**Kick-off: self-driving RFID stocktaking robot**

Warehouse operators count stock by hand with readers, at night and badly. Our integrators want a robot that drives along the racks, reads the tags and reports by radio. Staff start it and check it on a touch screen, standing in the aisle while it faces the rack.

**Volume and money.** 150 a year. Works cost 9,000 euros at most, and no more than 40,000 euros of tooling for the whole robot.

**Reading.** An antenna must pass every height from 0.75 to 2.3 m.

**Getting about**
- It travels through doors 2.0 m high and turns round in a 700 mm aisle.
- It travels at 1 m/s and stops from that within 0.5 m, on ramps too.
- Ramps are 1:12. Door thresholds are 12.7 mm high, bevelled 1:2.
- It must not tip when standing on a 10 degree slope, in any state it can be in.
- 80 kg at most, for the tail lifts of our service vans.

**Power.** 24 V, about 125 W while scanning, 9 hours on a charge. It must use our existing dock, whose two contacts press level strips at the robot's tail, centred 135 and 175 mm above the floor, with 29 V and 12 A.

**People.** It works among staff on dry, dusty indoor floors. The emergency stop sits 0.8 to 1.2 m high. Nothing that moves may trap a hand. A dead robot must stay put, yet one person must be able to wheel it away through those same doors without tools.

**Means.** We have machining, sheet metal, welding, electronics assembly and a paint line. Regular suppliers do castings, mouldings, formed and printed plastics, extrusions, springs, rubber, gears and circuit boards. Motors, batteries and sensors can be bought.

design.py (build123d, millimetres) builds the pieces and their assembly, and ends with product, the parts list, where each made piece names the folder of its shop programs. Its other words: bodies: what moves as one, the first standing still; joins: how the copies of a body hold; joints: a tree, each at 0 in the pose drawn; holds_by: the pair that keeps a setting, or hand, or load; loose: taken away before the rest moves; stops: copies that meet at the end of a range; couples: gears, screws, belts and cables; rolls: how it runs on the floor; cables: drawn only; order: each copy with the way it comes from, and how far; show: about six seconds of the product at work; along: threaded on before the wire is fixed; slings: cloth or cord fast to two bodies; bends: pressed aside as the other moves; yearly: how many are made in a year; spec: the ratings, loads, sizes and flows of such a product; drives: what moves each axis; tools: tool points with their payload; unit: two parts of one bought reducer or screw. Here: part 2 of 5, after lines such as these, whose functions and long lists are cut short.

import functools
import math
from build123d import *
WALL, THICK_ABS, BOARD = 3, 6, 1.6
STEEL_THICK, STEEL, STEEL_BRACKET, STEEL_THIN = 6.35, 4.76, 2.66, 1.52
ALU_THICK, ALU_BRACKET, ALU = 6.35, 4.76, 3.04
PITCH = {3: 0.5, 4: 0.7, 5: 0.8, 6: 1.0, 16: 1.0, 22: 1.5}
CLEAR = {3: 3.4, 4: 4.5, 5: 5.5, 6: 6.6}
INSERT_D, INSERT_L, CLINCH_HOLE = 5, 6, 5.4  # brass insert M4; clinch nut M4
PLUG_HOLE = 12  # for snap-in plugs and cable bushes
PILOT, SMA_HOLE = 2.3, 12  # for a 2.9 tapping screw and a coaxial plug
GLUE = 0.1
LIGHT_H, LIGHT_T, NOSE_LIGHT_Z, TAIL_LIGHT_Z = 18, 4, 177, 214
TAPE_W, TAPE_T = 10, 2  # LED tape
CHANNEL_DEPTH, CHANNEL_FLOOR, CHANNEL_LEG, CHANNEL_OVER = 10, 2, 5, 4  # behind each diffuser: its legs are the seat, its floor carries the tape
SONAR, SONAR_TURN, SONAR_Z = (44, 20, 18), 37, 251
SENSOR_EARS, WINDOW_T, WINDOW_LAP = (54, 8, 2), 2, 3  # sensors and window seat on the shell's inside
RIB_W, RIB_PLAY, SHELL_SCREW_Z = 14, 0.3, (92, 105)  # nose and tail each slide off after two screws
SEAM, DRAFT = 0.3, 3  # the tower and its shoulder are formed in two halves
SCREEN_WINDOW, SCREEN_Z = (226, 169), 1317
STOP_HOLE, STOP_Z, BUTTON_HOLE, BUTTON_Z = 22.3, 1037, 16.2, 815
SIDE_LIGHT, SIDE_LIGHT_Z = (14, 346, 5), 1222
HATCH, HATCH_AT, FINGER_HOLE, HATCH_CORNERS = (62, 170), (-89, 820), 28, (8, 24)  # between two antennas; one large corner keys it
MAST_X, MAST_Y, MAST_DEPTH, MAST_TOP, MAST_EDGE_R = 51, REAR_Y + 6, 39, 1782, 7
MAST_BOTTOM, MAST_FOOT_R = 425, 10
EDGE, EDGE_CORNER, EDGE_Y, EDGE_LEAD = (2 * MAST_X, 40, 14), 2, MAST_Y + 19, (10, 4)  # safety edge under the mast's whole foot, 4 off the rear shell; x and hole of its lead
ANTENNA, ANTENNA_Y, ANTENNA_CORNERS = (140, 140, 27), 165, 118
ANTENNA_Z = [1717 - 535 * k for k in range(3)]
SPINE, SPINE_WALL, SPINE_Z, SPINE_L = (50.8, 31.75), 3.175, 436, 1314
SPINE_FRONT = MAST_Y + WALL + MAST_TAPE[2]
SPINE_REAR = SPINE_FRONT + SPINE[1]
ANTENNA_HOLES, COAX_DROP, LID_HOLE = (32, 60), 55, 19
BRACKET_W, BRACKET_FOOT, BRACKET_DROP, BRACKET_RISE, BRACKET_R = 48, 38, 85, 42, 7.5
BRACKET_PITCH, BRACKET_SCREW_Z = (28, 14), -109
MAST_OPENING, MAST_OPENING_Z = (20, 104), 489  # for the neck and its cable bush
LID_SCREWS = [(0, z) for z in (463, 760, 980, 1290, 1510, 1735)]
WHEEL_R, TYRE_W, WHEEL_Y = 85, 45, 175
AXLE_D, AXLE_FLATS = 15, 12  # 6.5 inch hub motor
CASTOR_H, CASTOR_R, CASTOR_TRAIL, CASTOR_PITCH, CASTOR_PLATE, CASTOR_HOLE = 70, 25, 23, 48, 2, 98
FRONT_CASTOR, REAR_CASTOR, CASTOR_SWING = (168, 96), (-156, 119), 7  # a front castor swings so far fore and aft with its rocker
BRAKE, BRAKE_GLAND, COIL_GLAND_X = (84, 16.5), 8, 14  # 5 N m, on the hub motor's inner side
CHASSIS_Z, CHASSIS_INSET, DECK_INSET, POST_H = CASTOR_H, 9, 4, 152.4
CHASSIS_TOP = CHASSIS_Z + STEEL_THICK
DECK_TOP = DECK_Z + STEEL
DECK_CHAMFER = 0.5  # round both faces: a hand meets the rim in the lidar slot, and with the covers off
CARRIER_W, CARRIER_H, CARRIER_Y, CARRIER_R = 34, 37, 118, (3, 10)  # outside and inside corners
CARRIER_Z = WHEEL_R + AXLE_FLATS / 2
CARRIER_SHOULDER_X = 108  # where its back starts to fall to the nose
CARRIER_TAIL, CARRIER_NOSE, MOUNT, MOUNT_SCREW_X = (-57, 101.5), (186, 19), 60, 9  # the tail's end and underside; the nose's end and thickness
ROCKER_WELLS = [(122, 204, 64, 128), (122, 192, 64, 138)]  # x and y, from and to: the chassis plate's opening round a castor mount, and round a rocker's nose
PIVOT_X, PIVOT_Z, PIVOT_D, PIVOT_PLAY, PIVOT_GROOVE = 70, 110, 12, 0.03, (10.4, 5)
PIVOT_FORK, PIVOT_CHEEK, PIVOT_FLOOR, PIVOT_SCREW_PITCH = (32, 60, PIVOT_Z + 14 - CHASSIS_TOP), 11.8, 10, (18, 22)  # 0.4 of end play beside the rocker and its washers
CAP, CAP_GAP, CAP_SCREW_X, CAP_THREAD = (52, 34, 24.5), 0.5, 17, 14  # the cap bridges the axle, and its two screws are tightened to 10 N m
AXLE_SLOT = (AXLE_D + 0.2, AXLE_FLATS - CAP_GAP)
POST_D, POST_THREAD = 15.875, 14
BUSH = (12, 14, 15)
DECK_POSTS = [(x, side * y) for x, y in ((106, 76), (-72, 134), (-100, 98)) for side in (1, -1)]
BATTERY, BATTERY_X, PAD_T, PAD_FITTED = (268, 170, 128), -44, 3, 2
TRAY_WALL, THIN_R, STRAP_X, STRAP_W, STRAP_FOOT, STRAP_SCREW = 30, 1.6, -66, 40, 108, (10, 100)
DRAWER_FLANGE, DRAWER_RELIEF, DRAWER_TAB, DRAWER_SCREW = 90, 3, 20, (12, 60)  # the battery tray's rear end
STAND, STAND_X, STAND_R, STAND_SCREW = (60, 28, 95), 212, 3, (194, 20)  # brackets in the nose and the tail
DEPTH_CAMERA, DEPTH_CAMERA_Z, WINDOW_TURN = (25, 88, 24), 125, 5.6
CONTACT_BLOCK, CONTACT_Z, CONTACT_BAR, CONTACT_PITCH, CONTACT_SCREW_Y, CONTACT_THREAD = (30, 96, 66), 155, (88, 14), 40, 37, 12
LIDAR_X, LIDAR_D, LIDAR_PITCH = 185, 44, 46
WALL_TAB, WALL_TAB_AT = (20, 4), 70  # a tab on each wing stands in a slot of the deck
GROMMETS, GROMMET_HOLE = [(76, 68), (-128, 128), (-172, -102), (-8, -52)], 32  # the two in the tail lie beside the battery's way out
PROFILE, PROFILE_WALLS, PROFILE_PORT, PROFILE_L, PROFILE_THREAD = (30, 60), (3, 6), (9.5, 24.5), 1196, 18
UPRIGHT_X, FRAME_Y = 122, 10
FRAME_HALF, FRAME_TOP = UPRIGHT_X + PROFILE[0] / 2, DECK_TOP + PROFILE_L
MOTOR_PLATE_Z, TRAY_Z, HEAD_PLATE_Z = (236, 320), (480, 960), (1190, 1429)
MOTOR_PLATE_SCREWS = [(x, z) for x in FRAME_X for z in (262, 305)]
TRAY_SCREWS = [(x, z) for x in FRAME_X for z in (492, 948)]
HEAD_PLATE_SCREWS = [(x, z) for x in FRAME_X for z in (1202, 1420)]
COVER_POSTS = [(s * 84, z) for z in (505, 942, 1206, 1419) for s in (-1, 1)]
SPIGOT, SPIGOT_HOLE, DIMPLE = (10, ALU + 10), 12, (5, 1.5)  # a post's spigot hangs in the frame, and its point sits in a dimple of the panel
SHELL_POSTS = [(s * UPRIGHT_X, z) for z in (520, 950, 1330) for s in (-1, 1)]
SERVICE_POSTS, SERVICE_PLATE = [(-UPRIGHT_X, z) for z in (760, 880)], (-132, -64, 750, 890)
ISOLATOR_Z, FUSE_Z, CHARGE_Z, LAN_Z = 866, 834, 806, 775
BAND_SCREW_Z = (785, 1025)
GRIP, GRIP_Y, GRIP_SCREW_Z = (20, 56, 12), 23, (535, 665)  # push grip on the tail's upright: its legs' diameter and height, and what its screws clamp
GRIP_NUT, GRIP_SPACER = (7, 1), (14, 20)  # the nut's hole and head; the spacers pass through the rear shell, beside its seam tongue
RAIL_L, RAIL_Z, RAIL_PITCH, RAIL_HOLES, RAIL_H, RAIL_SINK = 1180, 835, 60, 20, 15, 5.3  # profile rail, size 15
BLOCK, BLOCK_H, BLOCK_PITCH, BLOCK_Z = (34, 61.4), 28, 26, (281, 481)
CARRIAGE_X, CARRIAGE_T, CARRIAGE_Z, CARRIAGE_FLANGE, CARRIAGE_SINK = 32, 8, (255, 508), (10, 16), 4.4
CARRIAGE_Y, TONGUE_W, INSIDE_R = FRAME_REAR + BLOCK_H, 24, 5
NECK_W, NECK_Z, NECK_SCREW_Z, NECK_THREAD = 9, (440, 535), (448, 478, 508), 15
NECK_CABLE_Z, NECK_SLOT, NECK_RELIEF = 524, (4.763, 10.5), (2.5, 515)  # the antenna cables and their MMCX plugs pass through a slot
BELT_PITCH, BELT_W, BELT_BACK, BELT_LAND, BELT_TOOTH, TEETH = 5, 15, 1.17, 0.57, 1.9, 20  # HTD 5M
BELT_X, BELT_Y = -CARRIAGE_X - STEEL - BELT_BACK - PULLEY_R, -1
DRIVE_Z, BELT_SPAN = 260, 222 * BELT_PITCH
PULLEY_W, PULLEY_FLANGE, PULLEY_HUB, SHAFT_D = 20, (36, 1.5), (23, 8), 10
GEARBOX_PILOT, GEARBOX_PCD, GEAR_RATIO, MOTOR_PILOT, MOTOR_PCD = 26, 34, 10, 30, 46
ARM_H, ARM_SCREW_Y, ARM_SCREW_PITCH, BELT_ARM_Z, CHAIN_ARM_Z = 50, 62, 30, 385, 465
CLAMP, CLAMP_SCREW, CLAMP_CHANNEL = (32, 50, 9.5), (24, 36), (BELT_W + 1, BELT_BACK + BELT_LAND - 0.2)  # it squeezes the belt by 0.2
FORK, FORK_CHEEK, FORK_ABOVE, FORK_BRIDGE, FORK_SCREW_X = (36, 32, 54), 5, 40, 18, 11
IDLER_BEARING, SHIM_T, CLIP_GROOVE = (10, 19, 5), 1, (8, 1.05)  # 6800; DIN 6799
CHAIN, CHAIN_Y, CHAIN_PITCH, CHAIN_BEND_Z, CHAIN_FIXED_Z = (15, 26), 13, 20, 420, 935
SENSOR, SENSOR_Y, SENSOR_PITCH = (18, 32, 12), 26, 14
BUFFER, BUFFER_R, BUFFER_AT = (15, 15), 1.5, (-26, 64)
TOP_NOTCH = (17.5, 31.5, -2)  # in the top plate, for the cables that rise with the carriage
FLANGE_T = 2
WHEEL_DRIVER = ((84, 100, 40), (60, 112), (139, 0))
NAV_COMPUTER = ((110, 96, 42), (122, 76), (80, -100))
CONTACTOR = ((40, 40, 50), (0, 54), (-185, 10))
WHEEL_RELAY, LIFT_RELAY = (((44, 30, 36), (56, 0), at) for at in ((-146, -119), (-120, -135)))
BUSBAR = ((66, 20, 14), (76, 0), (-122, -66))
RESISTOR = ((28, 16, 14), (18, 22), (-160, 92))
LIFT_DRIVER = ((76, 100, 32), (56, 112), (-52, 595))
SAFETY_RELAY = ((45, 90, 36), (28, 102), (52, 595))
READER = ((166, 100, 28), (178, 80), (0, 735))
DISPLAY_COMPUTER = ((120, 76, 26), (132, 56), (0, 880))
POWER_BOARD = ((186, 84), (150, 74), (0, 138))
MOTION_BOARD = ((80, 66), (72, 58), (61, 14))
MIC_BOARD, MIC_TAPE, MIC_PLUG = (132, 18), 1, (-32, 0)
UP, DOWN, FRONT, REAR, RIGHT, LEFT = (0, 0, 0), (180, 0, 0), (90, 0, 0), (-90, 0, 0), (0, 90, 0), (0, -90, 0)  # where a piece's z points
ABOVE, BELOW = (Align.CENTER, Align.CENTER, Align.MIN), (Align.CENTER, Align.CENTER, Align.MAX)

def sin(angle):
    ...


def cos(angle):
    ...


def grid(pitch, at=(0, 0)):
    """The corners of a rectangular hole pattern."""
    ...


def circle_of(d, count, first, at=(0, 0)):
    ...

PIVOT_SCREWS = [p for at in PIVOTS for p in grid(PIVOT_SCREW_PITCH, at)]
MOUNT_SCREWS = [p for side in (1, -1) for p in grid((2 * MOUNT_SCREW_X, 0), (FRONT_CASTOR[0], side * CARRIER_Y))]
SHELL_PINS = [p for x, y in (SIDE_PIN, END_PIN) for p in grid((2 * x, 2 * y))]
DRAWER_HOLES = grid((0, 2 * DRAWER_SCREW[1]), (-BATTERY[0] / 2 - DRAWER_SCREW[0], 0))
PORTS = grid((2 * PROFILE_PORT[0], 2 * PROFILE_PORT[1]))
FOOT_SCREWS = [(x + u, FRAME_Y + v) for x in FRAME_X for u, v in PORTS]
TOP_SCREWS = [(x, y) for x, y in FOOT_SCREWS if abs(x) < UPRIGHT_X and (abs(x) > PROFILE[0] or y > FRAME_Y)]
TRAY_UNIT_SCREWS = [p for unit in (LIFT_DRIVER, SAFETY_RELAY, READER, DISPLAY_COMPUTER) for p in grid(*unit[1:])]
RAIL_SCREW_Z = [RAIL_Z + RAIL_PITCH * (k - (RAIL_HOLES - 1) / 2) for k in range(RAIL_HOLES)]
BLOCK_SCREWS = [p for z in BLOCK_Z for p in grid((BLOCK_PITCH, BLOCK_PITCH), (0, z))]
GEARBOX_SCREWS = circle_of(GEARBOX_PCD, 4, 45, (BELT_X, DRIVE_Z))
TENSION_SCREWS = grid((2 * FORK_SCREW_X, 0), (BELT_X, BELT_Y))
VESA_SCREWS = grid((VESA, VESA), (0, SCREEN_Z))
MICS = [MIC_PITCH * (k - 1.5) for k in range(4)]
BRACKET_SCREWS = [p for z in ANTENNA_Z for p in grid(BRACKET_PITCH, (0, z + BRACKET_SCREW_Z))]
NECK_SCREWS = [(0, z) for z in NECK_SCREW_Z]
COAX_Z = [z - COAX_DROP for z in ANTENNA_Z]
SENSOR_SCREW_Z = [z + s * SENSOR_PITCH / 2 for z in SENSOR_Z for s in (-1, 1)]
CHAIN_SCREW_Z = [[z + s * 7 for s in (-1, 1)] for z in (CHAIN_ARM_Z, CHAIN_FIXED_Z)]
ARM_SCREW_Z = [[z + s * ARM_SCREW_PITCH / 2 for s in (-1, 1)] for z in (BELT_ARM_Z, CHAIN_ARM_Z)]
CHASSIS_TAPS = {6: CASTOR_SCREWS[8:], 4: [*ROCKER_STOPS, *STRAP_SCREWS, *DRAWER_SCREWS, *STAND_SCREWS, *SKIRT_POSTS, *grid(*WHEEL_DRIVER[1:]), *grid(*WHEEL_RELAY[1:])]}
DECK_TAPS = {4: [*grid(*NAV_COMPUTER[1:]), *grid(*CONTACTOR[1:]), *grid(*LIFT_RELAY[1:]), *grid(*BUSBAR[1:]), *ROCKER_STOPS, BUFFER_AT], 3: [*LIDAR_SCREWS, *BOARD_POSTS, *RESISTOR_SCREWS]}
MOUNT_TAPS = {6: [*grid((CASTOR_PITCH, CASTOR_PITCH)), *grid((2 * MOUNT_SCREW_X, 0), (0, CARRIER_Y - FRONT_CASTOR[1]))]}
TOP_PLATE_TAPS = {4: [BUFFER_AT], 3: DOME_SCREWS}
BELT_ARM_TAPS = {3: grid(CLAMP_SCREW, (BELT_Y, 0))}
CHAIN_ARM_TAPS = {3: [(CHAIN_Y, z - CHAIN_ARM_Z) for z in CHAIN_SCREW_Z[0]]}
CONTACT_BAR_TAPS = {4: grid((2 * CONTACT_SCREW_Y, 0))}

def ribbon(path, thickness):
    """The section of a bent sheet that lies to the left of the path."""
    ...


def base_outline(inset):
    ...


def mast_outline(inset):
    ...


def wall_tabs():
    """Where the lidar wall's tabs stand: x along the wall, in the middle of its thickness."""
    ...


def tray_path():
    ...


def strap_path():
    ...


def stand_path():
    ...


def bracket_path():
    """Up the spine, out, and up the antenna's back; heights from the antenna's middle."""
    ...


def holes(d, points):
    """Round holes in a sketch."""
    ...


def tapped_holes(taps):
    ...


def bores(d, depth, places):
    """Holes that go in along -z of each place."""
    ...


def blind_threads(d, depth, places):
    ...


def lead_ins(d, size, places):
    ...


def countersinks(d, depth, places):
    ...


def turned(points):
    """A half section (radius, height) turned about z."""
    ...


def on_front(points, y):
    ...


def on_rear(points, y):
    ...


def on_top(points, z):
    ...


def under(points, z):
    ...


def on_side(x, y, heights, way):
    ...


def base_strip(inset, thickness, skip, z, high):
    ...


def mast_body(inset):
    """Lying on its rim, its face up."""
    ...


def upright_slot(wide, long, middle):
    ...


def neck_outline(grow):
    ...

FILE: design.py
def under_mast(x):
    """On the drafted wall of the mast's foot, z pointing down."""
    z = MAST_BOTTOM + (MAST_Y + MAST_DEPTH - EDGE_Y) * sin(DRAFT) / cos(DRAFT)
    return Plane((x, EDGE_Y, z), (1, 0, 0), (0, -sin(DRAFT), -cos(DRAFT))).location


MAST_COVER_PLACE = Location((0, MAST_Y + MAST_DEPTH, 0), FRONT)
EDGE_LEAD_PLACE = MAST_COVER_PLACE.inverse() * under_mast(EDGE_LEAD[0])


def make_mast_cover():
    with BuildPart() as cover:
        add(mast_body(0))
        add(mast_body(WALL), mode=Mode.SUBTRACT)
        extrude(Pos(0, 0, MAST_DEPTH) * upright_slot(*MAST_OPENING, MAST_OPENING_Z), -WALL, mode=Mode.SUBTRACT)
        bores(EDGE_LEAD[1], 2 * WALL, [EDGE_LEAD_PLACE * Pos(0, 0, 1)])
    return cover.part


def make_mast_lid():
    with BuildPart() as lid:
        with BuildSketch():
            add(mast_outline(WALL + 0.8))
            with Locations(*((0, z - BRACKET_DROP - BRACKET_FOOT / 2 + 2) for z in ANTENNA_Z)):
                RectangleRounded(BRACKET_W + 3, BRACKET_FOOT + 8, 1.5, mode=Mode.SUBTRACT)
            holes(LID_HOLE, [(0, z) for z in COAX_Z])
            holes(PLUG_HOLE, NECK_SCREWS)
            with Locations(*LID_SCREWS):
                SlotOverall(CLEAR[3] + 3, CLEAR[3], rotation=90, mode=Mode.SUBTRACT)  # the plastic grows more than the spine
        extrude(amount=WALL)
    return lid.part


def spine_holes():
    """(diameter, tapped, places); the spine stands on z = 0 with its axis on z."""
    front, rear = (lambda p: on_front([(x, z - SPINE_Z) for x, z in p], -SPINE[1] / 2)), (lambda p: on_rear([(x, z - SPINE_Z) for x, z in p], SPINE[1] / 2))
    return [(CLEAR[5], False, front(NECK_SCREWS)), (PLUG_HOLE + 2, False, rear(NECK_SCREWS)),
            (PLUG_HOLE, False, [*front([(0, NECK_CABLE_Z)]), *rear([(0, z) for z in COAX_Z])]), (3, True, rear([*LID_SCREWS, *BRACKET_SCREWS]))]


def make_mast_spine():
    with BuildPart() as spine:
        with BuildSketch():
            Rectangle(*SPINE)
            Rectangle(SPINE[0] - 2 * SPINE_WALL, SPINE[1] - 2 * SPINE_WALL, mode=Mode.SUBTRACT)
        extrude(amount=SPINE_L)
        for d, _, places in spine_holes():
            bores(d, SPINE_WALL, places)
    return spine.part


BRACKET_HOLES = {CLEAR[4]: on_rear(grid(ANTENNA_HOLES), ANTENNA_Y), CLEAR[3]: on_rear(grid(BRACKET_PITCH, (0, BRACKET_SCREW_Z)), SPINE_REAR + ALU_BRACKET)}


def make_antenna_bracket():
    with BuildPart() as bracket:
        extrude(Plane.YZ * ribbon(bracket_path(), ALU_BRACKET), BRACKET_W / 2, both=True)
        for d, places in BRACKET_HOLES.items():
            bores(d, ALU_BRACKET, places)
        bores(SMA_HOLE, ALU_BRACKET, on_rear([(0, -COAX_DROP)], ANTENNA_Y))
    return bracket.part


# ---------------------------------------------------------------- chassis

def make_chassis_plate():
    with BuildPart() as plate:
        with BuildSketch():
            add(base_outline(CHASSIS_INSET))
            for side in (-1, 1):
                with Locations((0, side * WHEEL_Y)):
                    RectangleRounded(2 * WHEEL_R + 12, TYRE_W + 8, 5, mode=Mode.SUBTRACT)
                with Locations((0, side * (WHEEL_Y - TYRE_W / 2))):
                    RectangleRounded(BRAKE[0] + 10, 2 * BRAKE[1] + 8, 3, mode=Mode.SUBTRACT)
                with Locations((0, side * (CARRIER_Y + 5))):
                    RectangleRounded(CAP[0] + 16, CAP[1] + 16, 3, mode=Mode.SUBTRACT)
                for x0, x1, y0, y1 in ROCKER_WELLS:
                    with Locations(((x0 + x1) / 2, side * (y0 + y1) / 2)):
                        RectangleRounded(x1 - x0, y1 - y0, 6, mode=Mode.SUBTRACT)
            holes(CLEAR[6], DECK_POSTS)
            tapped_holes(CHASSIS_TAPS)
        extrude(amount=STEEL_THICK)
        countersinks(6, STEEL_THICK, under(PIVOT_SCREWS, 0))  # the cones set each fork square
    return plate.part


def deck_flat():
    with BuildSketch() as flat:
        add(base_outline(DECK_INSET))
        holes(CLEAR[6], [*DECK_POSTS, *FOOT_SCREWS])
        holes(CLEAR[4], SHELL_PINS)
        with Locations(*wall_tabs()):
            SlotCenterToCenter(WALL_TAB[0] + 1, WALL + 1, mode=Mode.SUBTRACT)
        holes(GROMMET_HOLE, GROMMETS)
        holes(LIDAR_D + 1, [(LIDAR_X, 0)])
        tapped_holes(DECK_TAPS)
    return flat.sketch


def make_deck():
    with BuildPart() as deck:
        extrude(deck_flat(), STEEL)
        chamfer([edge for face in deck.faces().filter_by(Plane.XY) for edge in face.outer_wire().edges()], DECK_CHAMFER)
    return deck.part


def make_deck_post():
    r = POST_D / 2
    with BuildPart() as post:
        turned([(0, 0), (r - 0.5, 0), (r, 0.5), (r, POST_H - 0.5), (r - 0.5, POST_H), (0, POST_H)])
        blind_threads(6, POST_THREAD, [Location((0, 0, POST_H)), Location((0, 0, 0), DOWN)])
    return post.part


NOSE_TOP = CHASSIS_TOP + CARRIER_NOSE[1]
CARRIER_CAP_SCREWS = on_front([(x, CARRIER_W / 2) for x in (-CAP_SCREW_X, CAP_SCREW_X)], CARRIER_Z)
CARRIER_MOUNT_SCREWS = on_rear([(x, CARRIER_W / 2) for x, _ in MOUNT_SCREWS[:2]], NOSE_TOP)


def make_wheel_carrier():
    """The rocker, lying on its side: y is the height over the floor."""
    (tail, tail_z), nose, top = CARRIER_TAIL, CARRIER_NOSE[0], CARRIER_Z + CARRIER_H
    seat, pad = CAP[0] / 2 + 2, FRONT_CASTOR[0] - MOUNT / 2 + 4
    inside = [(-seat - 8, tail_z), (pad - 20, CARRIER_Z), (pad + 2, NOSE_TOP)]
    outside = [(tail, top), (tail, tail_z), (-seat, CARRIER_Z), (pad, CHASSIS_TOP), (nose, CHASSIS_TOP), (nose, NOSE_TOP), (CARRIER_SHOULDER_X, top)]
    with BuildPart() as carrier:
        with BuildSketch() as side:
            Polygon(*outside[:2], inside[0], outside[2], inside[1], *outside[3:6], inside[2], outside[6], align=None)
            for corners, radius in zip((outside, inside), CARRIER_R):
                fillet([side.vertices().sort_by_distance(corner)[0] for corner in corners], radius)
            holes(BUSH[1], [(PIVOT_X, PIVOT_Z)])
        extrude(amount=CARRIER_W)
        lead_ins(BUSH[1], 0.5, [Location((PIVOT_X, PIVOT_Z, CARRIER_W)), Location((PIVOT_X, PIVOT_Z, 0), DOWN)])
        blind_threads(6, CAP_THREAD, CARRIER_CAP_SCREWS)
        bores(CLEAR[6], CARRIER_NOSE[1], CARRIER_MOUNT_SCREWS)
    return carrier.part


def make_castor_mount():
    with BuildPart() as mount:
        with BuildSketch():
            RectangleRounded(MOUNT, MOUNT, 6)
            tapped_holes(MOUNT_TAPS)
        extrude(amount=STEEL_THICK)
    return mount.part


PIVOT_HIGH, PIVOT_SET_SCREWS = PIVOT_Z - CHASSIS_TOP, grid((0, PIVOT_FORK[1] - PIVOT_CHEEK))


def make_pivot_fork():
    long, wide, high = PIVOT_FORK
    with BuildPart() as fork:
        with BuildSketch():
            RectangleRounded(long, wide, 3)
            holes(6, grid(PIVOT_SCREW_PITCH))
        extrude(amount=high)
        with Locations((0, 0, PIVOT_FLOOR)):
            Box(long, wide - 2 * PIVOT_CHEEK, high, align=ABOVE, mode=Mode.SUBTRACT)
        bores(PIVOT_D, wide, on_rear([(0, PIVOT_HIGH)], wide / 2))
        bores(4, high - PIVOT_HIGH, on_top(PIVOT_SET_SCREWS, high))
    return fork.part


PIVOT_R, PIVOT_CENTRE = (PIVOT_D - PIVOT_PLAY) / 2, 3  # a 60 degree centre hole


def make_pivot_pin():
    """A set screw bears in each groove."""
    half, r = PIVOT_FORK[1] / 2, PIVOT_R
    with BuildPart() as pin:
        turned([(0, -half), (r - 0.8, -half), (r, 0.8 - half), (r, half - 0.8), (r - 0.8, half), (PIVOT_CENTRE / 2, half), (0, half - PIVOT_CENTRE * cos(30))])
        with BuildSketch(*(Plane.XY.offset(y) for _, y in PIVOT_SET_SCREWS)):
            Circle(PIVOT_D)
            Circle(PIVOT_GROOVE[0] / 2, mode=Mode.SUBTRACT)
        extrude(amount=PIVOT_GROOVE[1] / 2, both=True, mode=Mode.SUBTRACT)
    return pin.part


def make_axle_cap():
    with BuildPart() as cap:
        with BuildSketch():
            RectangleRounded(*CAP[:2], 4)
            holes(CLEAR[6], grid((2 * CAP_SCREW_X, 0)))
        extrude(amount=CAP[2])
        with Locations((0, 0, CAP[2])):
            Box(AXLE_SLOT[0], CAP[1], AXLE_SLOT[1], align=BELOW, mode=Mode.SUBTRACT)
    return cap.part


def tube(outer, inner, length):
    with BuildPart() as part:
        Cylinder(outer / 2, length, align=ABOVE)
        Cylinder(inner / 2, length, align=ABOVE, mode=Mode.SUBTRACT)
    return part.part


def drawer_corners():
    """What the rear flange leaves free, on both sides of it."""
    with BuildSketch() as corners:
        with Locations(*((DRAWER_RELIEF - BATTERY[0] / 2, s * (DRAWER_FLANGE + BATTERY[1]) / 2) for s in (-1, 1))):
            Rectangle(2 * TRAY_WALL, BATTERY[1], align=(Align.MAX, Align.CENTER))
    return corners.sketch


def drawer_tabs():
    wide = (BATTERY[1] - DRAWER_FLANGE) / 2 - DRAWER_RELIEF
    with BuildSketch() as tabs:
        with Locations(*((DRAWER_RELIEF - BATTERY[0] / 2, s * (BATTERY[1] - wide) / 2) for s in (-1, 1))):
            Rectangle(DRAWER_TAB + DRAWER_RELIEF, wide, align=(Align.MAX, Align.CENTER))
        fillet(tabs.vertices().group_by(Axis.X)[0], 4)
        holes(CLEAR[4], DRAWER_HOLES)
    return tabs.sketch


def make_battery_tray():
    """A drawer: with the tail shell and its bracket off, it slides out from under the strap."""
    with BuildPart() as tray:
        extrude(Plane.XZ * ribbon(tray_path(), STEEL_THIN), BATTERY[1] / 2, both=True)
        extrude(drawer_corners(), TRAY_WALL, mode=Mode.SUBTRACT)
        extrude(drawer_tabs(), STEEL_THIN)
    return tray.part


def make_battery_strap():
    with BuildPart() as strap:
        extrude(Plane.YZ * ribbon(strap_path(), STEEL_THIN), STRAP_W / 2, both=True)
        bores(CLEAR[4], STEEL_THIN, on_top(grid((2 * STRAP_SCREW[0], 2 * STRAP_SCREW[1])), STEEL_THIN))
    return strap.part


def make_battery_pad():
    with BuildPart() as pad:
        Box(STRAP_W - 4, BATTERY[1] - 10, PAD_T, align=ABOVE)
    return pad.part


def make_end_bracket():
    """Carries the depth camera in the nose and the contact block in the tail, and holds the shell of its end."""
    with BuildPart() as bracket:
        extrude(Plane.XZ * ribbon(stand_path(), STEEL_BRACKET), STAND[0] / 2, both=True)
        bores(CLEAR[4], STEEL_BRACKET, on_top(grid((0, 2 * STAND_SCREW[1]), (STAND_SCREW[0], 0)), STEEL_BRACKET))
        for side in (-1, 1):
            bores(CLEAR[4], STEEL_BRACKET, on_side(STAND_X, side * STAND_SCREW[1], (DEPTH_CAMERA_Z - CHASSIS_TOP, CONTACT_Z - CHASSIS_TOP), RIGHT))
        bores(CLEAR[4], STEEL_BRACKET, on_side(STAND_X, 0, [z - CHASSIS_TOP for z in SHELL_SCREW_Z], RIGHT))
    return bracket.part


CONTACT_SCREWS = grid((2 * CONTACT_SCREW_Y, CONTACT_PITCH))


def make_contact_block():
    deep, wide, high = CONTACT_BLOCK
    with BuildPart() as block:
        with BuildSketch():
            RectangleRounded(wide, high, 4)
            holes(CLEAR[4], CONTACT_SCREWS)
        extrude(amount=deep)
        blind_threads(4, CONTACT_THREAD, under(grid((2 * STAND_SCREW[1], 0)), 0))
    return block.part


def make_contact_bar():
    with BuildPart() as bar:
        with BuildSketch():
            SlotOverall(*CONTACT_BAR)
            tapped_holes(CONTACT_BAR_TAPS)
        extrude(amount=STEEL)
    return bar.part


# ---------------------------------------------------------------- tower frame

def profile_section():
    """An extrusion with thick ends to tap, and four screw ports."""
    (wide, deep), (side, end) = PROFILE, PROFILE_WALLS
    with BuildSketch() as section:
        RectangleRounded(wide, deep, 1)
        with BuildSketch(mode=Mode.SUBTRACT) as void:
            Rectangle(wide - 2 * side, deep - 22)
            Rectangle(wide - 22, deep - 2 * end)
            fillet(void.vertices(), 1.5)
        holes(6 - PITCH[6], PORTS)
    return section.sketch

def profile_holes(column):
    """(diameter, tapped, depth, places); the profile stands on z = 0."""
    (wide, deep), (side, end) = PROFILE, PROFILE_WALLS
    level = lambda screws: sorted({(0, z - DECK_TOP) for _, z in screws})
    sides = lambda way, y, heights: on_side(way * wide / 2, y - FRAME_Y, [z - DECK_TOP for z in heights], RIGHT if way > 0 else LEFT)
    shared = [(6, True, PROFILE_THREAD, [*under(PORTS, 0), *on_top(PORTS, PROFILE_L)]), (5, True, end, on_front(level(MOTOR_PLATE_SCREWS), -deep / 2)),
              (4, True, end, on_front(level([*TRAY_SCREWS, *HEAD_PLATE_SCREWS]), -deep / 2))]
    if column:
        return [*shared, (4, True, end, on_rear(level((0, z) for z in RAIL_SCREW_Z), deep / 2)), (3, True, side, sides(-1, SENSOR_Y, SENSOR_SCREW_Z))]
    return [*shared, (4, True, end, on_rear(level([*SHELL_POSTS, *SERVICE_POSTS]), deep / 2)),
            (3, True, side, [*sides(1, 0, BAND_SCREW_Z), *sides(-1, 0, BAND_SCREW_Z), *sides(-1, CHAIN_Y, CHAIN_SCREW_Z[1])]),
            (GRIP_NUT[0], False, side, sides(-1, GRIP_Y, GRIP_SCREW_Z))]


def profile(column):
    with BuildPart() as part:
        extrude(profile_section(), PROFILE_L)
        for d, _, depth, places in profile_holes(column):
            bores(d, depth, places)
    return part.part


def make_upright():
    return profile(False)


def make_lift_column():
    return profile(True)


def frame_plate_blank(heights):
    with Locations((0, sum(heights) / 2)):
        RectangleRounded(2 * FRAME_HALF, heights[1] - heights[0], 5)


def make_motor_plate():
    with BuildPart() as plate:
        with BuildSketch():
            frame_plate_blank(MOTOR_PLATE_Z)
            holes(CLEAR[5], MOTOR_PLATE_SCREWS)
            holes(CLEAR[4], GEARBOX_SCREWS)
            holes(GEARBOX_PILOT + 0.3, [(BELT_X, DRIVE_Z)])
            with Locations((UPRIGHT_X / 2, sum(MOTOR_PLATE_Z) / 2)):
                RectangleRounded(70, 44, 10, mode=Mode.SUBTRACT)
        extrude(amount=ALU_THICK)
    return plate.part


TRAY_WINDOWS = [(60, 666), (-92, 666), (60, 812), (-92, 812)]
TIE_HOLES = [p for z in (560, 860) for p in grid((200, 10), (0, z))]  # in pairs, for cable ties


def make_equipment_tray():
    with BuildPart() as tray:
        with BuildSketch():
            frame_plate_blank(TRAY_Z)
            holes(CLEAR[4], TRAY_SCREWS)
            holes(SPIGOT_HOLE, COVER_POSTS[:4])
            holes(22, TRAY_WINDOWS)
            holes(CLEAR[4], TIE_HOLES)
            holes(CLINCH_HOLE, TRAY_UNIT_SCREWS)
        extrude(amount=ALU)
    return tray.part


def make_head_plate():
    with BuildPart() as plate:
        with BuildSketch():
            frame_plate_blank(HEAD_PLATE_Z)
            holes(CLEAR[4], HEAD_PLATE_SCREWS)
            holes(SPIGOT_HOLE, COVER_POSTS[4:])
            with Locations((-76, SCREEN_Z), (76, SCREEN_Z)):
                RectangleRounded(50, 160, 12, mode=Mode.SUBTRACT)
        extrude(amount=ALU)
        countersinks(4, ALU, under(VESA_SCREWS, 0))  # flush, for the belt clamp passes behind them
    return plate.part


def make_top_plate():
    with BuildPart() as plate:
        with BuildSketch():
            with Locations((0, FRAME_Y)):
                RectangleRounded(2 * FRAME_HALF, PROFILE[1] + 9, 4)
            with Locations((BUFFER_AT[0], BUFFER_AT[1] - 16)):
                SlotCenterToCenter(32, 18, rotation=90)
            with Locations((sum(TOP_NOTCH[:2]) / 2, TOP_NOTCH[2])):
                RectangleRounded(TOP_NOTCH[1] - TOP_NOTCH[0], PROFILE[1], 5, align=(Align.CENTER, Align.MIN), mode=Mode.SUBTRACT)
            holes(CLEAR[6], TOP_SCREWS)
            holes(CLEAR[5], TENSION_SCREWS)
            holes(20, [(UPRIGHT_X / 2, FRAME_Y)])
            tapped_holes(TOP_PLATE_TAPS)
        extrude(amount=ALU_THICK)
    return plate.part


def make_service_plate():
    x0, x1, z0, z1 = SERVICE_PLATE
    with BuildPart() as plate:
        with BuildSketch():
            with Locations(((x0 + x1) / 2, (z0 + z1) / 2)):
                RectangleRounded(x1 - x0, z1 - z0, 5)
            holes(CLEAR[4], SERVICE_POSTS)
            holes(STOP_HOLE, [(HATCH_AT[0], z) for z in (ISOLATOR_Z, CHARGE_Z, LAN_Z)])
            holes(BUTTON_HOLE, [(HATCH_AT[0], FUSE_Z)])
        extrude(amount=ALU)
    return plate.part


# ---------------------------------------------------------------- lift

CARRIAGE_ARM_SCREWS = [*on_side(-CARRIAGE_X, ARM_SCREW_Y - CARRIAGE_Y, ARM_SCREW_Z[0], LEFT), *on_side(CARRIAGE_X, ARM_SCREW_Y - CARRIAGE_Y, ARM_SCREW_Z[1], RIGHT)]


def carriage_outline():
    with BuildSketch() as outline:
        with Locations((0, sum(CARRIAGE_Z) / 2)):
            Rectangle(2 * CARRIAGE_X, CARRIAGE_Z[1] - CARRIAGE_Z[0])
        with Locations((0, NECK_Z[1] - 20)):
            Rectangle(TONGUE_W, 40)
        fillet(outline.vertices(), INSIDE_R)
    return outline.sketch


def make_carriage():
    """A channel over both blocks; the face that lies on them is y = 0."""
    flange, deep = CARRIAGE_FLANGE
    neck = SPINE_FRONT - CARRIAGE_Y
    with BuildPart() as carriage:
        extrude(Plane.XZ.offset(deep) * carriage_outline(), deep + CARRIAGE_T, dir=(0, 1, 0))
        with Locations((0, -deep / 2, sum(CARRIAGE_Z) / 2)):
            Box(2 * (CARRIAGE_X - flange), deep, 2 * NECK_Z[1], mode=Mode.SUBTRACT)
        extrude(Plane.XZ * neck_outline(0), neck, dir=(0, 1, 0))
        bores(CLEAR[4], CARRIAGE_T, on_rear(BLOCK_SCREWS, CARRIAGE_T))
        bores(8, CARRIAGE_SINK, on_rear(BLOCK_SCREWS, CARRIAGE_T))
        blind_threads(5, NECK_THREAD, on_rear(NECK_SCREWS, neck))
        with Locations((0, neck, NECK_RELIEF[1])):
            Box(TONGUE_W, 2 * NECK_RELIEF[0], 40, align=ABOVE, mode=Mode.SUBTRACT)  # room for the cable bush
        extrude(Plane.XZ * upright_slot(*NECK_SLOT, NECK_CABLE_Z), neck, dir=(0, 1, 0), mode=Mode.SUBTRACT)
        bores(4, flange, CARRIAGE_ARM_SCREWS)
    return carriage.part


def arm_blank(front):
    rear = CARRIAGE_Y + CARRIAGE_T - 2
    with Locations(((front + rear) / 2, 0)):
        RectangleRounded(rear - front, ARM_H, 4)
    holes(CLEAR[4], grid((0, ARM_SCREW_PITCH), (ARM_SCREW_Y, 0)))


def make_belt_arm():
    with BuildPart() as arm:
        with BuildSketch():
            arm_blank(BELT_Y - CLAMP[0] / 2)
            tapped_holes(BELT_ARM_TAPS)
        extrude(amount=STEEL)
    return arm.part


def make_chain_arm():
    with BuildPart() as arm:
        with BuildSketch():
            arm_blank(CHAIN_Y - CHAIN[1] / 2)
            tapped_holes(CHAIN_ARM_TAPS)
        extrude(amount=STEEL)
    return arm.part


CLAMP_GROOVES = [BELT_PITCH * (k - 4.5) for k in range(10)]
CLAMP_GROOVE = (3.175, CLAMP_CHANNEL[1] + BELT_TOOTH + 0.2)


def make_belt_clamp():
    """Its lands seat on the arm, and its grooves take five teeth of each end of the belt."""
    with BuildPart() as clamp:
        with BuildSketch():
            RectangleRounded(*CLAMP[:2], 3)
            holes(CLEAR[3], grid(CLAMP_SCREW))
        extrude(amount=CLAMP[2])
        with Locations((0, 0, CLAMP[2])):
            Box(CLAMP_CHANNEL[0], CLAMP[1], CLAMP_CHANNEL[1], align=BELOW, mode=Mode.SUBTRACT)
        with BuildSketch(Plane.XY.offset(CLAMP[2])):
            with Locations(*((0, y) for y in CLAMP_GROOVES)):
                SlotCenterToCenter(BELT_W, CLAMP_GROOVE[0])
        extrude(amount=-CLAMP_GROOVE[1], mode=Mode.SUBTRACT)
    return clamp.part


def make_idler_fork():
    """The idler's axis is y."""
    wide, deep, high = FORK
    with BuildPart() as fork:
        with BuildSketch(Plane.XY.offset(FORK_ABOVE)):
            RectangleRounded(wide, deep, 3)
        extrude(amount=-high)
        with Locations((0, 0, FORK_ABOVE - FORK_BRIDGE)):
            Box(wide, deep - 2 * FORK_CHEEK, high, align=BELOW, mode=Mode.SUBTRACT)
        bores(SHAFT_D, deep, on_rear([(0, 0)], deep / 2))
        bores(5, FORK_BRIDGE, on_top(grid((2 * FORK_SCREW_X, 0)), FORK_ABOVE))
    return fork.part


IDLER_SHAFT_R, IDLER_SHAFT_L, IDLER_HEAD = SHAFT_D / 2 - 0.005, FORK[1] + 4, (14, 2)
CLIP_Z = FORK[1] + 0.2


def make_idler_shaft():
    r = IDLER_SHAFT_R
    with BuildPart() as shaft:
        turned([(0, -IDLER_HEAD[1]), (IDLER_HEAD[0] / 2, -IDLER_HEAD[1]), (IDLER_HEAD[0] / 2, 0), (r, 0), (r, CLIP_Z), (CLIP_GROOVE[0] / 2, CLIP_Z), (CLIP_GROOVE[0] / 2, CLIP_Z + CLIP_GROOVE[1]),
                (r, CLIP_Z + CLIP_GROOVE[1]), (r, IDLER_SHAFT_L - 0.8), (r - 0.8, IDLER_SHAFT_L), (0, IDLER_SHAFT_L)])
    return shaft.part


# ---------------------------------------------------------------- circuit boards

def board(size, pitch):
    with BuildPart() as part:
        with BuildSketch():
            RectangleRounded(*size, 3)
            holes(3.2, grid(pitch))
        extrude(amount=BOARD)
    return part.part


def make_power_board():
    return board(*POWER_BOARD[:2])


def make_motion_board():
    return board(*MOTION_BOARD[:2])


def make_microphone_board():
    with BuildPart() as part:
        with BuildSketch():
            RectangleRounded(*MIC_BOARD, 2)
            holes(0.5, [(x, 0) for x in MICS])
        extrude(amount=BOARD)
    return part.part


# ---------------------------------------------------------------- standard parts

KEY = {3: 2.5, 4: 3, 5: 4, 6: 5}
CAP_HEAD = {3: 5.5, 4: 7, 5: 8.5, 6: 10}
BUTTON_HEAD = {3: (5.7, 1.65, 2), 4: (7.6, 2.2, 2.5), 6: (10.5, 3.3, 4)}
STANDOFF = {3: (5.5, 6), 4: (7, 6)}  # across flats, stud


def hexagon(flats, z, high, mode=Mode.ADD):
    extrude(Pos(0, 0, z) * Face(Wire.make_polygon(circle_of(flats / cos(30), 6, 0))), high, dir=(0, 0, 1), mode=mode)


def shank(d, length):
    return [(0, -length), (0.38 * d, -length), (d / 2, 0.12 * d - length)]


def make_cap_screw(d, length):  # ISO 4762
    r = CAP_HEAD[d] / 2
    with BuildPart() as screw:
        turned([*shank(d, length), (d / 2, 0), (r, 0), (r, 0.9 * d), (0.9 * r, d), (0, d)])
        hexagon(KEY[d], 0.45 * d, d, Mode.SUBTRACT)
    return screw.part


def make_button_screw(d, length):  # ISO 7380
    head, high, key = BUTTON_HEAD[d]
    with BuildPart() as screw:
        turned([*shank(d, length), (d / 2, 0), (head / 2, 0), (head / 2, 0.15 * high), (0.42 * head, 0.55 * high), (0.26 * head, high), (0, high)])
        hexagon(key, 0.35 * high, high, Mode.SUBTRACT)
    return screw.part


def make_countersunk_screw(d, length):  # ISO 10642
    with BuildPart() as screw:
        turned([*shank(d, length), (d / 2, -0.62 * d), (1.12 * d, 0), (0, 0)])
        hexagon(BUTTON_HEAD[d][2], -0.44 * d, d, Mode.SUBTRACT)
    return screw.part


def make_tapping_screw(length):  # 2.9, pan head
    with BuildPart() as screw:
        turned([(0, -length), (0.3, -length), (1.45, 2.3 - length), (1.45, 0), (2.75, 0), (2.75, 1.4), (1.8, 2.4), (0, 2.4)])
        with Locations((0, 0, 2.4)):
            Box(3, 0.7, 2.6, mode=Mode.SUBTRACT)
            Box(0.7, 3, 2.6, mode=Mode.SUBTRACT)
    return screw.part


def make_set_screw(d, length):  # ISO 4026
    with BuildPart() as screw:
        turned([*shank(d, length), (d / 2, 0), (0, 0)])
        hexagon(d / 2, -d / 2, d, Mode.SUBTRACT)
    return screw.part


def make_hexagon_bolt(d, length):  # ISO 4017
    with BuildPart() as bolt:
        turned([*shank(d, length), (d / 2, 0), (0, 0)])
        hexagon(1.6 * d, 0, 0.7 * d)
    return bolt.part


def make_disc(d, thick):
    with BuildPart() as disc:
        Cylinder(d / 2, thick, align=ABOVE)
    return disc.part


def make_nut(d, flats, high):
    with BuildPart() as nut:
        hexagon(flats, 0, high)
        bores(d, high, [Location((0, 0, high))])
    return nut.part


def make_insert():
    with BuildPart() as insert:
        turned([(2, 0), (INSERT_D / 2, 0), (INSERT_D / 2, -INSERT_L), (2, -INSERT_L)])
    return insert.part


def make_lock_nut():  # ISO 10511 M4
    with BuildPart() as nut:
        hexagon(7, 0, 3.2)
        with Locations((0, 0, 3.2)):
            Cone(3.3, 2.8, 1.8, align=ABOVE)
        bores(4, 5, [Location((0, 0, 5))])
    return nut.part


def make_clinch_nut():
    with BuildPart() as nut:
        turned([(2, -0.9), (CLINCH_HOLE / 2, -0.9), (CLINCH_HOLE / 2, 0), (3.95, 0), (3.95, 2), (2, 2)])
    return nut.part


def snap_in(panel, deep, open_head):
    """Four fingers snap behind the panel, whose face is z = 0."""
    r, wall = PLUG_HOLE / 2 - 0.05, 1.08
    inner = r - wall if open_head else 0
    with BuildPart() as part:
        turned([(inner, 1.5), (7, 1.5), (7.75, 0.75), (7.75, 0), (r, 0), (r, -panel - 0.05), (r + 0.5, -panel - 0.35), (r - 0.4, -deep), (r - wall, -deep), (r - wall, 0), *([] if open_head else [(0, 0)])])
        Box(2 * PLUG_HOLE, 1.5, deep, align=BELOW, mode=Mode.SUBTRACT)
        Box(1.5, 2 * PLUG_HOLE, deep, align=BELOW, mode=Mode.SUBTRACT)
    return part.part


def make_hole_plug():
    return snap_in(WALL, 9.5, False)


def make_cable_bush():
    return snap_in(SPINE_WALL, 8, True)


def standoff_depth(length):
    return min(length - 2, 12)


def make_standoff(d, length):
    flats, stud = STANDOFF[d]
    with BuildPart() as standoff:
        hexagon(flats, 0, length)
        Cylinder(d / 2, stud, align=BELOW)
        bores(d, standoff_depth(length), [Location((0, 0, length))])
    return standoff.part


def make_e_clip():  # DIN 6799, groove 8
    with BuildPart() as clip:
        with BuildSketch():
            Circle(8)
            Circle(CLIP_GROOVE[0] / 2, mode=Mode.SUBTRACT)
            Polygon((0, -3.2), (9, -4), (9, 4), (0, 3.2), align=None, mode=Mode.SUBTRACT)
        extrude(amount=1)
    return clip.part


def make_grommet():
    r = GROMMET_HOLE / 2
    with BuildPart() as grommet:
        turned([(r - 2, -2), (r + 3, -2), (r + 3, 0), (r, 0), (r, STEEL), (r + 3, STEEL), (r + 3, STEEL + 2), (r - 2, STEEL + 2)])
    return grommet.part


def make_rubber_buffer():
    with BuildPart() as buffer:
        Cylinder(BUFFER[0] / 2, BUFFER[1], align=ABOVE)
        fillet(buffer.edges().group_by(Axis.Z)[-1], BUFFER_R)
        Cylinder(2, 6, align=BELOW)
    return buffer.part


# ---------------------------------------------------------------- bought units of the chassis

HUB_R, HUB_BEARING, AXLE_END = 66, (15, 35, 11), CARRIER_Y - CARRIER_W / 2 + 1 - WHEEL_Y
AXLE_SHOULDER = CARRIER_Y + CARRIER_W / 2 - WHEEL_Y
BRAKE_Z, BRAKE_DISC = AXLE_SHOULDER + 0.5, (36, -27.5, -26)  # the friction disc's radius and faces
HUB_BEARING_Z = (-20, 9)


def make_hub_stator():
    """The fixed axle with the wound core; z points out of the robot."""
    with BuildPart() as stator:
        with BuildSketch():
            Circle(HUB_R - 9)
            with PolarLocations(HUB_R - 18, 27):
                SlotOverall(14, 5, mode=Mode.SUBTRACT)
            with PolarLocations(26, 6):
                Circle(8, mode=Mode.SUBTRACT)
        extrude(amount=8.5, both=True)
        with BuildSketch():
            Circle(HUB_R - 12)
            Circle(HUB_R - 33, mode=Mode.SUBTRACT)
        extrude(amount=13, both=True)  # windings
        turned([(0, AXLE_END), (AXLE_D / 2, AXLE_END), (AXLE_D / 2, AXLE_SHOULDER), (11, AXLE_SHOULDER), (11, AXLE_SHOULDER + 6), (AXLE_D / 2, AXLE_SHOULDER + 6), (AXLE_D / 2, 20), (0, 20)])
        with Locations(*((0, s * (AXLE_FLATS / 2 + 2), AXLE_SHOULDER) for s in (-1, 1))):
            Box(AXLE_D, 4, 40, align=BELOW, mode=Mode.SUBTRACT)
    return stator.part


def make_hub_rotor():
    half, seat, magnets = TYRE_W / 2, HUB_BEARING[1] / 2, HUB_R - 8.3
    with BuildPart() as rotor:
        disc, back, front = BRAKE_DISC
        turned([(8, back), (disc, back), (disc, front), (16, front), (16, -half), (24, -half), (30, 3 - half), (HUB_R - 6, 3 - half), (HUB_R - 4, -half), (HUB_R, -half), (HUB_R, half), (HUB_R - 4, half), (HUB_R - 6, half - 3), (30, half - 3), (24, half), (0, half),
                (0, 21), (seat - 2, 21), (seat - 2, 20), (seat, 20), (seat, 9), (22, 9), (22, 15), (magnets, 15), (magnets, -15), (22, -15), (22, -9), (seat, -9), (seat, -20), (seat - 2, -20), (seat - 2, -21), (8, -21)])
    return rotor.part


def make_hub_brake():
    """Magnet, springs and pressure plates round the rotor's friction disc; the motor's lead and the magnet's each leave by a gland."""
    r, (disc, back, front), end = BRAKE[0] / 2, BRAKE_DISC, BRAKE_Z + BRAKE[1]
    with BuildPart() as brake:
        turned([(11, BRAKE_Z), (r, BRAKE_Z), (r, end), (17, end), (17, front + 0.1), (disc + 1, front + 0.1), (disc + 1, back - 0.1), (11, back - 0.1)])
        with Locations(Location((0, r - 2, BRAKE_Z + BRAKE[1] / 2), REAR)):
            Cylinder(6, BRAKE_GLAND + 2, align=ABOVE)
        with Locations(Location((COIL_GLAND_X, r - 4.5, BRAKE_Z + BRAKE[1] / 2), REAR)):
            Cylinder(4, BRAKE_GLAND + 4.5, align=ABOVE)
    return brake.part


def make_tyre():
    with BuildPart() as tyre:
        Cylinder(WHEEL_R, TYRE_W)
        fillet(tyre.edges().filter_by(GeomType.CIRCLE), 9)
        Cylinder(HUB_R, TYRE_W, mode=Mode.SUBTRACT)
    return tyre.part


CASTOR_AXLE = Location((-CASTOR_TRAIL, 0, CASTOR_R - CASTOR_H), FRONT)


def make_castor_plate():
    with BuildPart() as plate:
        with BuildSketch():
            RectangleRounded(60, 60, 5)
            holes(6.2, grid((CASTOR_PITCH, CASTOR_PITCH)))
        extrude(amount=-CASTOR_PLATE)
        turned([(0, -1), (14.4, -1), (14.4, -CASTOR_PLATE), (18.4, -5.9), (4, -5.9), (4, -12.1), (5.8, -12.1), (3.6, -14), (0, -14)])  # ball race and king pin
    return plate.part


def make_castor_fork():
    with BuildPart() as fork:
        with BuildSketch(Plane.YZ):
            with Locations((0, -10 - CASTOR_H)):
                RectangleRounded(29, 2 * CASTOR_H, 5)
                RectangleRounded(25, 2 * CASTOR_H - 4, 3, mode=Mode.SUBTRACT)
        extrude(amount=CASTOR_H, both=True)
        with BuildSketch(Plane.XZ):
            Polygon((20, -10), (-20, -10), (-31, -44), (-29, -51), (-20, -52), (20, -18), align=None)
        extrude(amount=20, both=True, mode=Mode.INTERSECT)
        turned([(4, -10), (20, -10), (18.4, -6), (4, -6)])
        Cylinder(4.1, 26, mode=Mode.SUBTRACT)
        with Locations(CASTOR_AXLE):
            Cylinder(3, 36)
    return fork.part


def make_castor_wheel():
    with BuildPart() as wheel:
        with Locations(CASTOR_AXLE):
            Cylinder(CASTOR_R, 20)
        fillet(wheel.edges().filter_by(GeomType.CIRCLE), 3.2)
        with Locations(CASTOR_AXLE):
            Cylinder(7.4, 24.6)
            Cylinder(3.1, 30, mode=Mode.SUBTRACT)
    return wheel.part


BATTERY_Z = CHASSIS_TOP + STEEL_THIN
BATTERY_HANDLE, BATTERY_PLUG, BATTERY_PLUG_AT = (24, 66, 20), (32, 26, 18), (-60, 82)  # the plug lies on the pack's rear face, beside its handle
BATTERY_SOCKET, BATTERY_COLLAR = (24, 16, 12), 3
BATTERY_PLUG_PLACE = Plane((-BATTERY[0] / 2 - BATTERY_COLLAR, *BATTERY_PLUG_AT), (0, -1, 0), (-1, 0, 0)).location


def keyed_outline(play):
    with BuildSketch() as outline:
        Rectangle(BATTERY_SOCKET[0] - 2 * play, BATTERY_SOCKET[1] - 2 * play)
        chamfer(outline.vertices().group_by(Axis.X)[0], 4)
    return outline.sketch


def make_battery():
    with BuildPart() as battery:
        Box(*BATTERY, align=ABOVE)
        fillet(battery.edges(), 5)
        with Locations(BATTERY_PLUG_PLACE):
            Box(*BATTERY_PLUG[:2], BATTERY_COLLAR, align=BELOW)
        extrude(BATTERY_PLUG_PLACE * keyed_outline(0), -BATTERY_SOCKET[2], mode=Mode.SUBTRACT)
        reach, wide, high = BATTERY_HANDLE
        with BuildSketch(Plane.XY.offset(BATTERY[2] - 2 * high)):  # a strap handle, which draws pack and tray out
            with Locations((-BATTERY[0] / 2, 0)):
                RectangleRounded(2 * reach, wide, 12)
                RectangleRounded(2 * reach - 4, wide - 4, 10, mode=Mode.SUBTRACT)
        extrude(amount=high)
    return battery.part


def make_battery_plug():
    """Its leads leave sideways, at +x."""
    with BuildPart() as plug:
        with BuildSketch():
            RectangleRounded(*BATTERY_PLUG[:2], 2)
        extrude(amount=BATTERY_PLUG[2])
        extrude(keyed_outline(0.1), 1 - BATTERY_SOCKET[2])
        chamfer(plug.edges().group_by(Axis.Z)[0], 0.8)
        with Locations(*on_top(grid((0, BATTERY_PLUG[1])), BATTERY_PLUG[2] / 2)):
            Box(12, 4, 10)  # squeezed, these free its latch
    return plug.part


def make_resistor():
    (long, wide, high), pitch, _ = RESISTOR
    with BuildPart() as resistor:
        with BuildSketch():
            Rectangle(long, pitch[1] + 7)
            holes(CLEAR[3], grid(pitch)[::3])
        extrude(amount=FLANGE_T)
        Box(long, wide, high, align=ABOVE)
        with Locations(Location((0, 0, high / 2), RIGHT)):
            Cylinder(1.5, long + 16)  # solder lugs
    return resistor.part


def make_lidar():
    """Hangs through the deck, its optical head in the slot."""
    with BuildPart() as lidar:
        with BuildSketch():
            RectangleRounded(LIDAR_PITCH + 9, LIDAR_PITCH + 9, 5)
            holes(CLEAR[3], grid((LIDAR_PITCH, LIDAR_PITCH)))
        extrude(amount=FLANGE_T)
        turned([(0, 30), (24, 30), (26, 28), (26, 0), (LIDAR_D / 2, 0), (LIDAR_D / 2, -10), (0, -10)])
    return lidar.part


def make_lidar_window():
    with BuildPart() as window:
        turned([(0, -10), (LIDAR_D / 2 - 1, -10), (LIDAR_D / 2 - 3, -32), (LIDAR_D / 2 - 5, -34), (0, -34)])
    return window.part


def make_depth_camera():
    deep, wide, high = DEPTH_CAMERA
    with BuildPart() as camera:
        with BuildSketch():
            SlotOverall(wide, high)
        extrude(amount=deep)
        bores(10, 2, on_top([(-28, 0), (-8, 0), (12, 0), (30, 0)], deep))
        bores(4, 8, under(grid((2 * STAND_SCREW[1], 0)), 0))
    return camera.part


def make_flush_sensor(wall_r, eyes):
    """It goes in from behind, until its ears meet the inside of a wall of that radius."""
    long, wide, thick = SENSOR_EARS
    with BuildPart() as sensor:
        with BuildSketch(Plane.XY.offset(0.3)):
            SlotOverall(*SONAR[:2])
        extrude(amount=-SONAR[2])
        with Locations((0, 0, math.sqrt((wall_r - WALL) ** 2 - long**2 / 4) - wall_r)):
            Box(long, wide, thick, align=BELOW)
        with BuildSketch(Plane.XY.offset(0.3)):
            with Locations((-11, 0), (11, 0)):
                Circle(eyes)
                Circle(eyes - 1.5, mode=Mode.SUBTRACT)
        extrude(amount=-1.5, mode=Mode.SUBTRACT)
    return sensor.part


TAPE_INSET = WALL + GLUE + CHANNEL_DEPTH - CHANNEL_FLOOR - TAPE_T


def make_base_channel(skip):
    inner = LIGHT_H - 2
    with BuildPart() as channel:
        add(base_strip(WALL + GLUE, CHANNEL_DEPTH, skip - CHANNEL_OVER, -inner / 2 - CHANNEL_LEG, inner + 2 * CHANNEL_LEG))
        add(base_strip(WALL - 1, TAPE_INSET + TAPE_T - WALL + 1, skip - 2 * CHANNEL_OVER, -inner / 2, inner), mode=Mode.SUBTRACT)
    return channel.part


def make_side_channel():
    long, inner = SIDE_LIGHT[1] + 2 * CHANNEL_OVER, SIDE_LIGHT[0] - 2
    with BuildPart() as channel:
        Box(long, inner + 2 * CHANNEL_LEG, CHANNEL_DEPTH, align=BELOW)
        Box(long, inner, CHANNEL_DEPTH - CHANNEL_FLOOR, align=BELOW, mode=Mode.SUBTRACT)
    return channel.part


def make_base_led_tape(skip):
    return base_strip(TAPE_INSET, TAPE_T, skip + 2, -TAPE_W / 2, TAPE_W)


def make_strip(length, wide, thick):
    with BuildPart() as strip:
        Box(length, wide, thick, align=ABOVE)
    return strip.part


# Sockets on the lids of the bought electronics: place from the case's middle, and size. Each plug has its own; only power terminals take more than one lead.
KEYED, RJ45, USB, SMA = (14, 12), (16, 14), (15, 8), (8, 8)  # a keyed plug or terminal block; IEC 60603-7; USB type A; IEC 61169-15
RELAY_SOCKETS = [(x, y, KEYED) for x, y in grid((22, 15))]
SOCKETS = {
    WHEEL_DRIVER: {"brakes": (-32, -38, KEYED), "supply": (-32, -19, KEYED), "stop": (-32, 0, KEYED), "bus in": (-32, 19, KEYED), "bus out": (-32, 38, KEYED),
                   "right motor": (-14, -38, KEYED), "left motor": (-14, 38, KEYED)},
    NAV_COMPUTER: {"wheel bus": (-45, 39, KEYED), "service": (-27, 39, RJ45), "supply": (-9, 39, KEYED), "reader": (9, 39, RJ45), "radio 1": (27, 39, SMA), "radio 2": (45, 39, SMA),
                   "depth camera": (-45, 21, USB), "lift bus": (-27, 21, KEYED), "stop": (-9, 21, KEYED), "rear camera": (9, 21, USB), "display": (27, 21, RJ45), "lidar": (45, 21, USB)},
    CONTACTOR: {"battery": (10, 11, KEYED), "load": (10, -11, KEYED), "coil": (-10, -13, KEYED), "interlock": (-10, 0, KEYED), "precharge": (-10, 13, KEYED)},
    BUSBAR: {name: (16 * (k - 1.5), 0, KEYED) for k, name in enumerate(("battery", "wheel driver", "power board", "lift driver"))},
    WHEEL_RELAY: dict(zip(("button", "left brake", "right brake", "driver"), RELAY_SOCKETS)),
    LIFT_RELAY: dict(zip(("button", "driver", "spare", "motor"), RELAY_SOCKETS)),
    LIFT_DRIVER: {"supply": (-18, -41, KEYED), "motor": (-3, -41, KEYED), "encoder": (12, -41, KEYED), "bus in": (27, -41, KEYED), "bus out": (-30, -22, KEYED), "stop": (27, 41, KEYED)},
    SAFETY_RELAY: {"supply": (-12, -36, KEYED), "wheels": (-12, -18, KEYED), "lift": (-12, 0, KEYED), "mast edge": (-12, 36, KEYED),
                   "contactor": (12, -36, KEYED), "computer": (12, -18, KEYED), "stop 1": (12, 0, KEYED), "stop 2": (12, 18, KEYED), "carriage edge": (12, 36, KEYED)},
    READER: {"supply": (-70, -41, KEYED), **{f"antenna {k + 1}": (20 * (k - 1), -41, SMA) for k in range(4)}, "network": (70, -41, RJ45)},
    DISPLAY_COMPUTER: {"supply": (-51, 29, KEYED), "microphones": (-34, 29, KEYED), "dome camera": (-17, 29, USB), "left speaker": (0, 29, KEYED), "right speaker": (17, 29, KEYED),
                       "screen": (34, 29, KEYED), "network": (51, 29, RJ45)}}
SOCKET_H, ANGLED_PLUG_H, PLUG_INSET, FREE_SOCKETS = 4, 17, 1, ["antenna 4"]
TRAY_UNITS = (LIFT_DRIVER, SAFETY_RELAY, READER, DISPLAY_COMPUTER)  # close behind the front panel, so their leads have right-angle plugs
FINS = {WHEEL_DRIVER: (6, 80, (20, 0)), NAV_COMPUTER: (16, 50, (0, -15)), LIFT_DRIVER: (11, 42, (0, 9)), READER: (25, 60, (0, 0)), DISPLAY_COMPUTER: (17, 46, (0, -7))}  # count, length, middle


def make_electronics(unit):
    (long, wide, high), pitch, _ = unit
    with BuildPart() as case:
        with BuildSketch():
            RectangleRounded(max(long, pitch[0] + 10), max(wide, pitch[1] + 10), 4)
            holes(CLEAR[4], grid(pitch))
        extrude(amount=FLANGE_T)
        with BuildSketch():
            RectangleRounded(long, wide, 4)
        extrude(amount=high)
        if unit in FINS:
            count, length, middle = FINS[unit]
            with Locations((*middle, high)), GridLocations(6, 0, count, 1):
                Box(3.5, length, 6, align=BELOW, mode=Mode.SUBTRACT)
        for name, (x, y, size) in SOCKETS[unit].items():
            with Locations((x, y, high)):
                Box(*size, SOCKET_H, align=ABOVE)
                if unit in TRAY_UNITS and name not in FREE_SOCKETS:
                    Box(size[0] - 2 * PLUG_INSET, size[1] - 2 * PLUG_INSET, SOCKET_H + ANGLED_PLUG_H, align=ABOVE)
    return case.part


# ---------------------------------------------------------------- bought units of the lift

def rail_section(play):
    w, n, h = 7.5 + play, 5.5 + play, RAIL_H
    side = [(w, -play), (w, 0.45 * h), (n, 0.58 * h), (n, 0.68 * h), (w, 0.8 * h), (w, 0.95 * h + play), (w - 0.75, h + play)]
    return Plane.XZ * Face(Wire.make_polygon([*side, *((-x, z) for x, z in side[::-1])]))


def make_rail():
    with BuildPart() as rail:
        extrude(rail_section(0), RAIL_L / 2, both=True)
        places = on_top([(0, z - RAIL_Z) for z in RAIL_SCREW_Z], RAIL_H)
        bores(CLEAR[4], RAIL_H, places)
        bores(7.5, RAIL_SINK, places)
    return rail.part


def make_rail_block():
    with BuildPart() as block:
        with Locations((0, 0, 4.3)):
            Box(BLOCK[0], 39.4, BLOCK_H - 4.3, align=ABOVE)
            Box(BLOCK[0] - 1, BLOCK[1], BLOCK_H - 5.5, align=ABOVE)  # end caps
        extrude(rail_section(0.05), BLOCK[1], both=True, mode=Mode.SUBTRACT)
        bores(4, 5, on_top(grid((BLOCK_PITCH, BLOCK_PITCH)), BLOCK_H))
    return block.part


GEARBOX_L, GEARBOX_SHAFT, CARRIER_FACES, HUB_SCREW_Z = 58, 30, (-18, -32), -48  # along z from the gearbox's face
MOTOR_FLANGE, MOTOR_SHAFT = 5, (8, 20)
MOTOR_SCREWS = circle_of(MOTOR_PCD, 4, 45)
HUB_SCREW = Location((10, 0, HUB_SCREW_Z), RIGHT)

def flat_for_set_screw(d, z, length):
    with Locations((d / 2 + 0.5, 0, z)):
        Box(2, d, length, align=ABOVE, mode=Mode.SUBTRACT)


def hollow(points):
    revolve(Plane.XZ * Face(Wire.make_polygon(points)), Axis.Z, mode=Mode.SUBTRACT)


def make_gearbox():
    (front, back), r = CARRIER_FACES, SHAFT_D / 2 + 0.02
    with BuildPart() as gearbox:
        for start, end, size, corner in ((0, 12, 42, 5), (12, 42, 40, 19), (42, GEARBOX_L, 42, 3)):
            with BuildSketch(Plane.XY.offset(-start)):
                RectangleRounded(size, size, corner)
            extrude(amount=start - end)
        Cylinder(GEARBOX_PILOT / 2, 2, align=ABOVE)
        hollow([(0, 2), (r, 2), (r, front + 0.1), (17, front + 0.1), (17, back - 0.1), (6.02, back - 0.1), (6.02, -40.9), (11, -40.9), (11, -55), (MOTOR_PILOT / 2 + 0.02, -55),
                (MOTOR_PILOT / 2 + 0.02, -GEARBOX_L), (0, -GEARBOX_L)])
        bores(4, 8, on_top(circle_of(GEARBOX_PCD, 4, 45), 0))
        bores(4, 9, under(MOTOR_SCREWS, -GEARBOX_L))
        bores(6, 12, [Location((21, 0, HUB_SCREW_Z), RIGHT)])  # for the key
    return gearbox.part


def make_gearbox_output():
    """The shaft with its planet carrier."""
    (front, back), r = CARRIER_FACES, SHAFT_D / 2
    with BuildPart() as shaft:
        turned([(0, back), (16, back), (16, front), (r, front), (r, GEARBOX_SHAFT - 0.5), (r - 0.5, GEARBOX_SHAFT), (0, GEARBOX_SHAFT)])
        flat_for_set_screw(SHAFT_D, 5, GEARBOX_SHAFT)
    return shaft.part
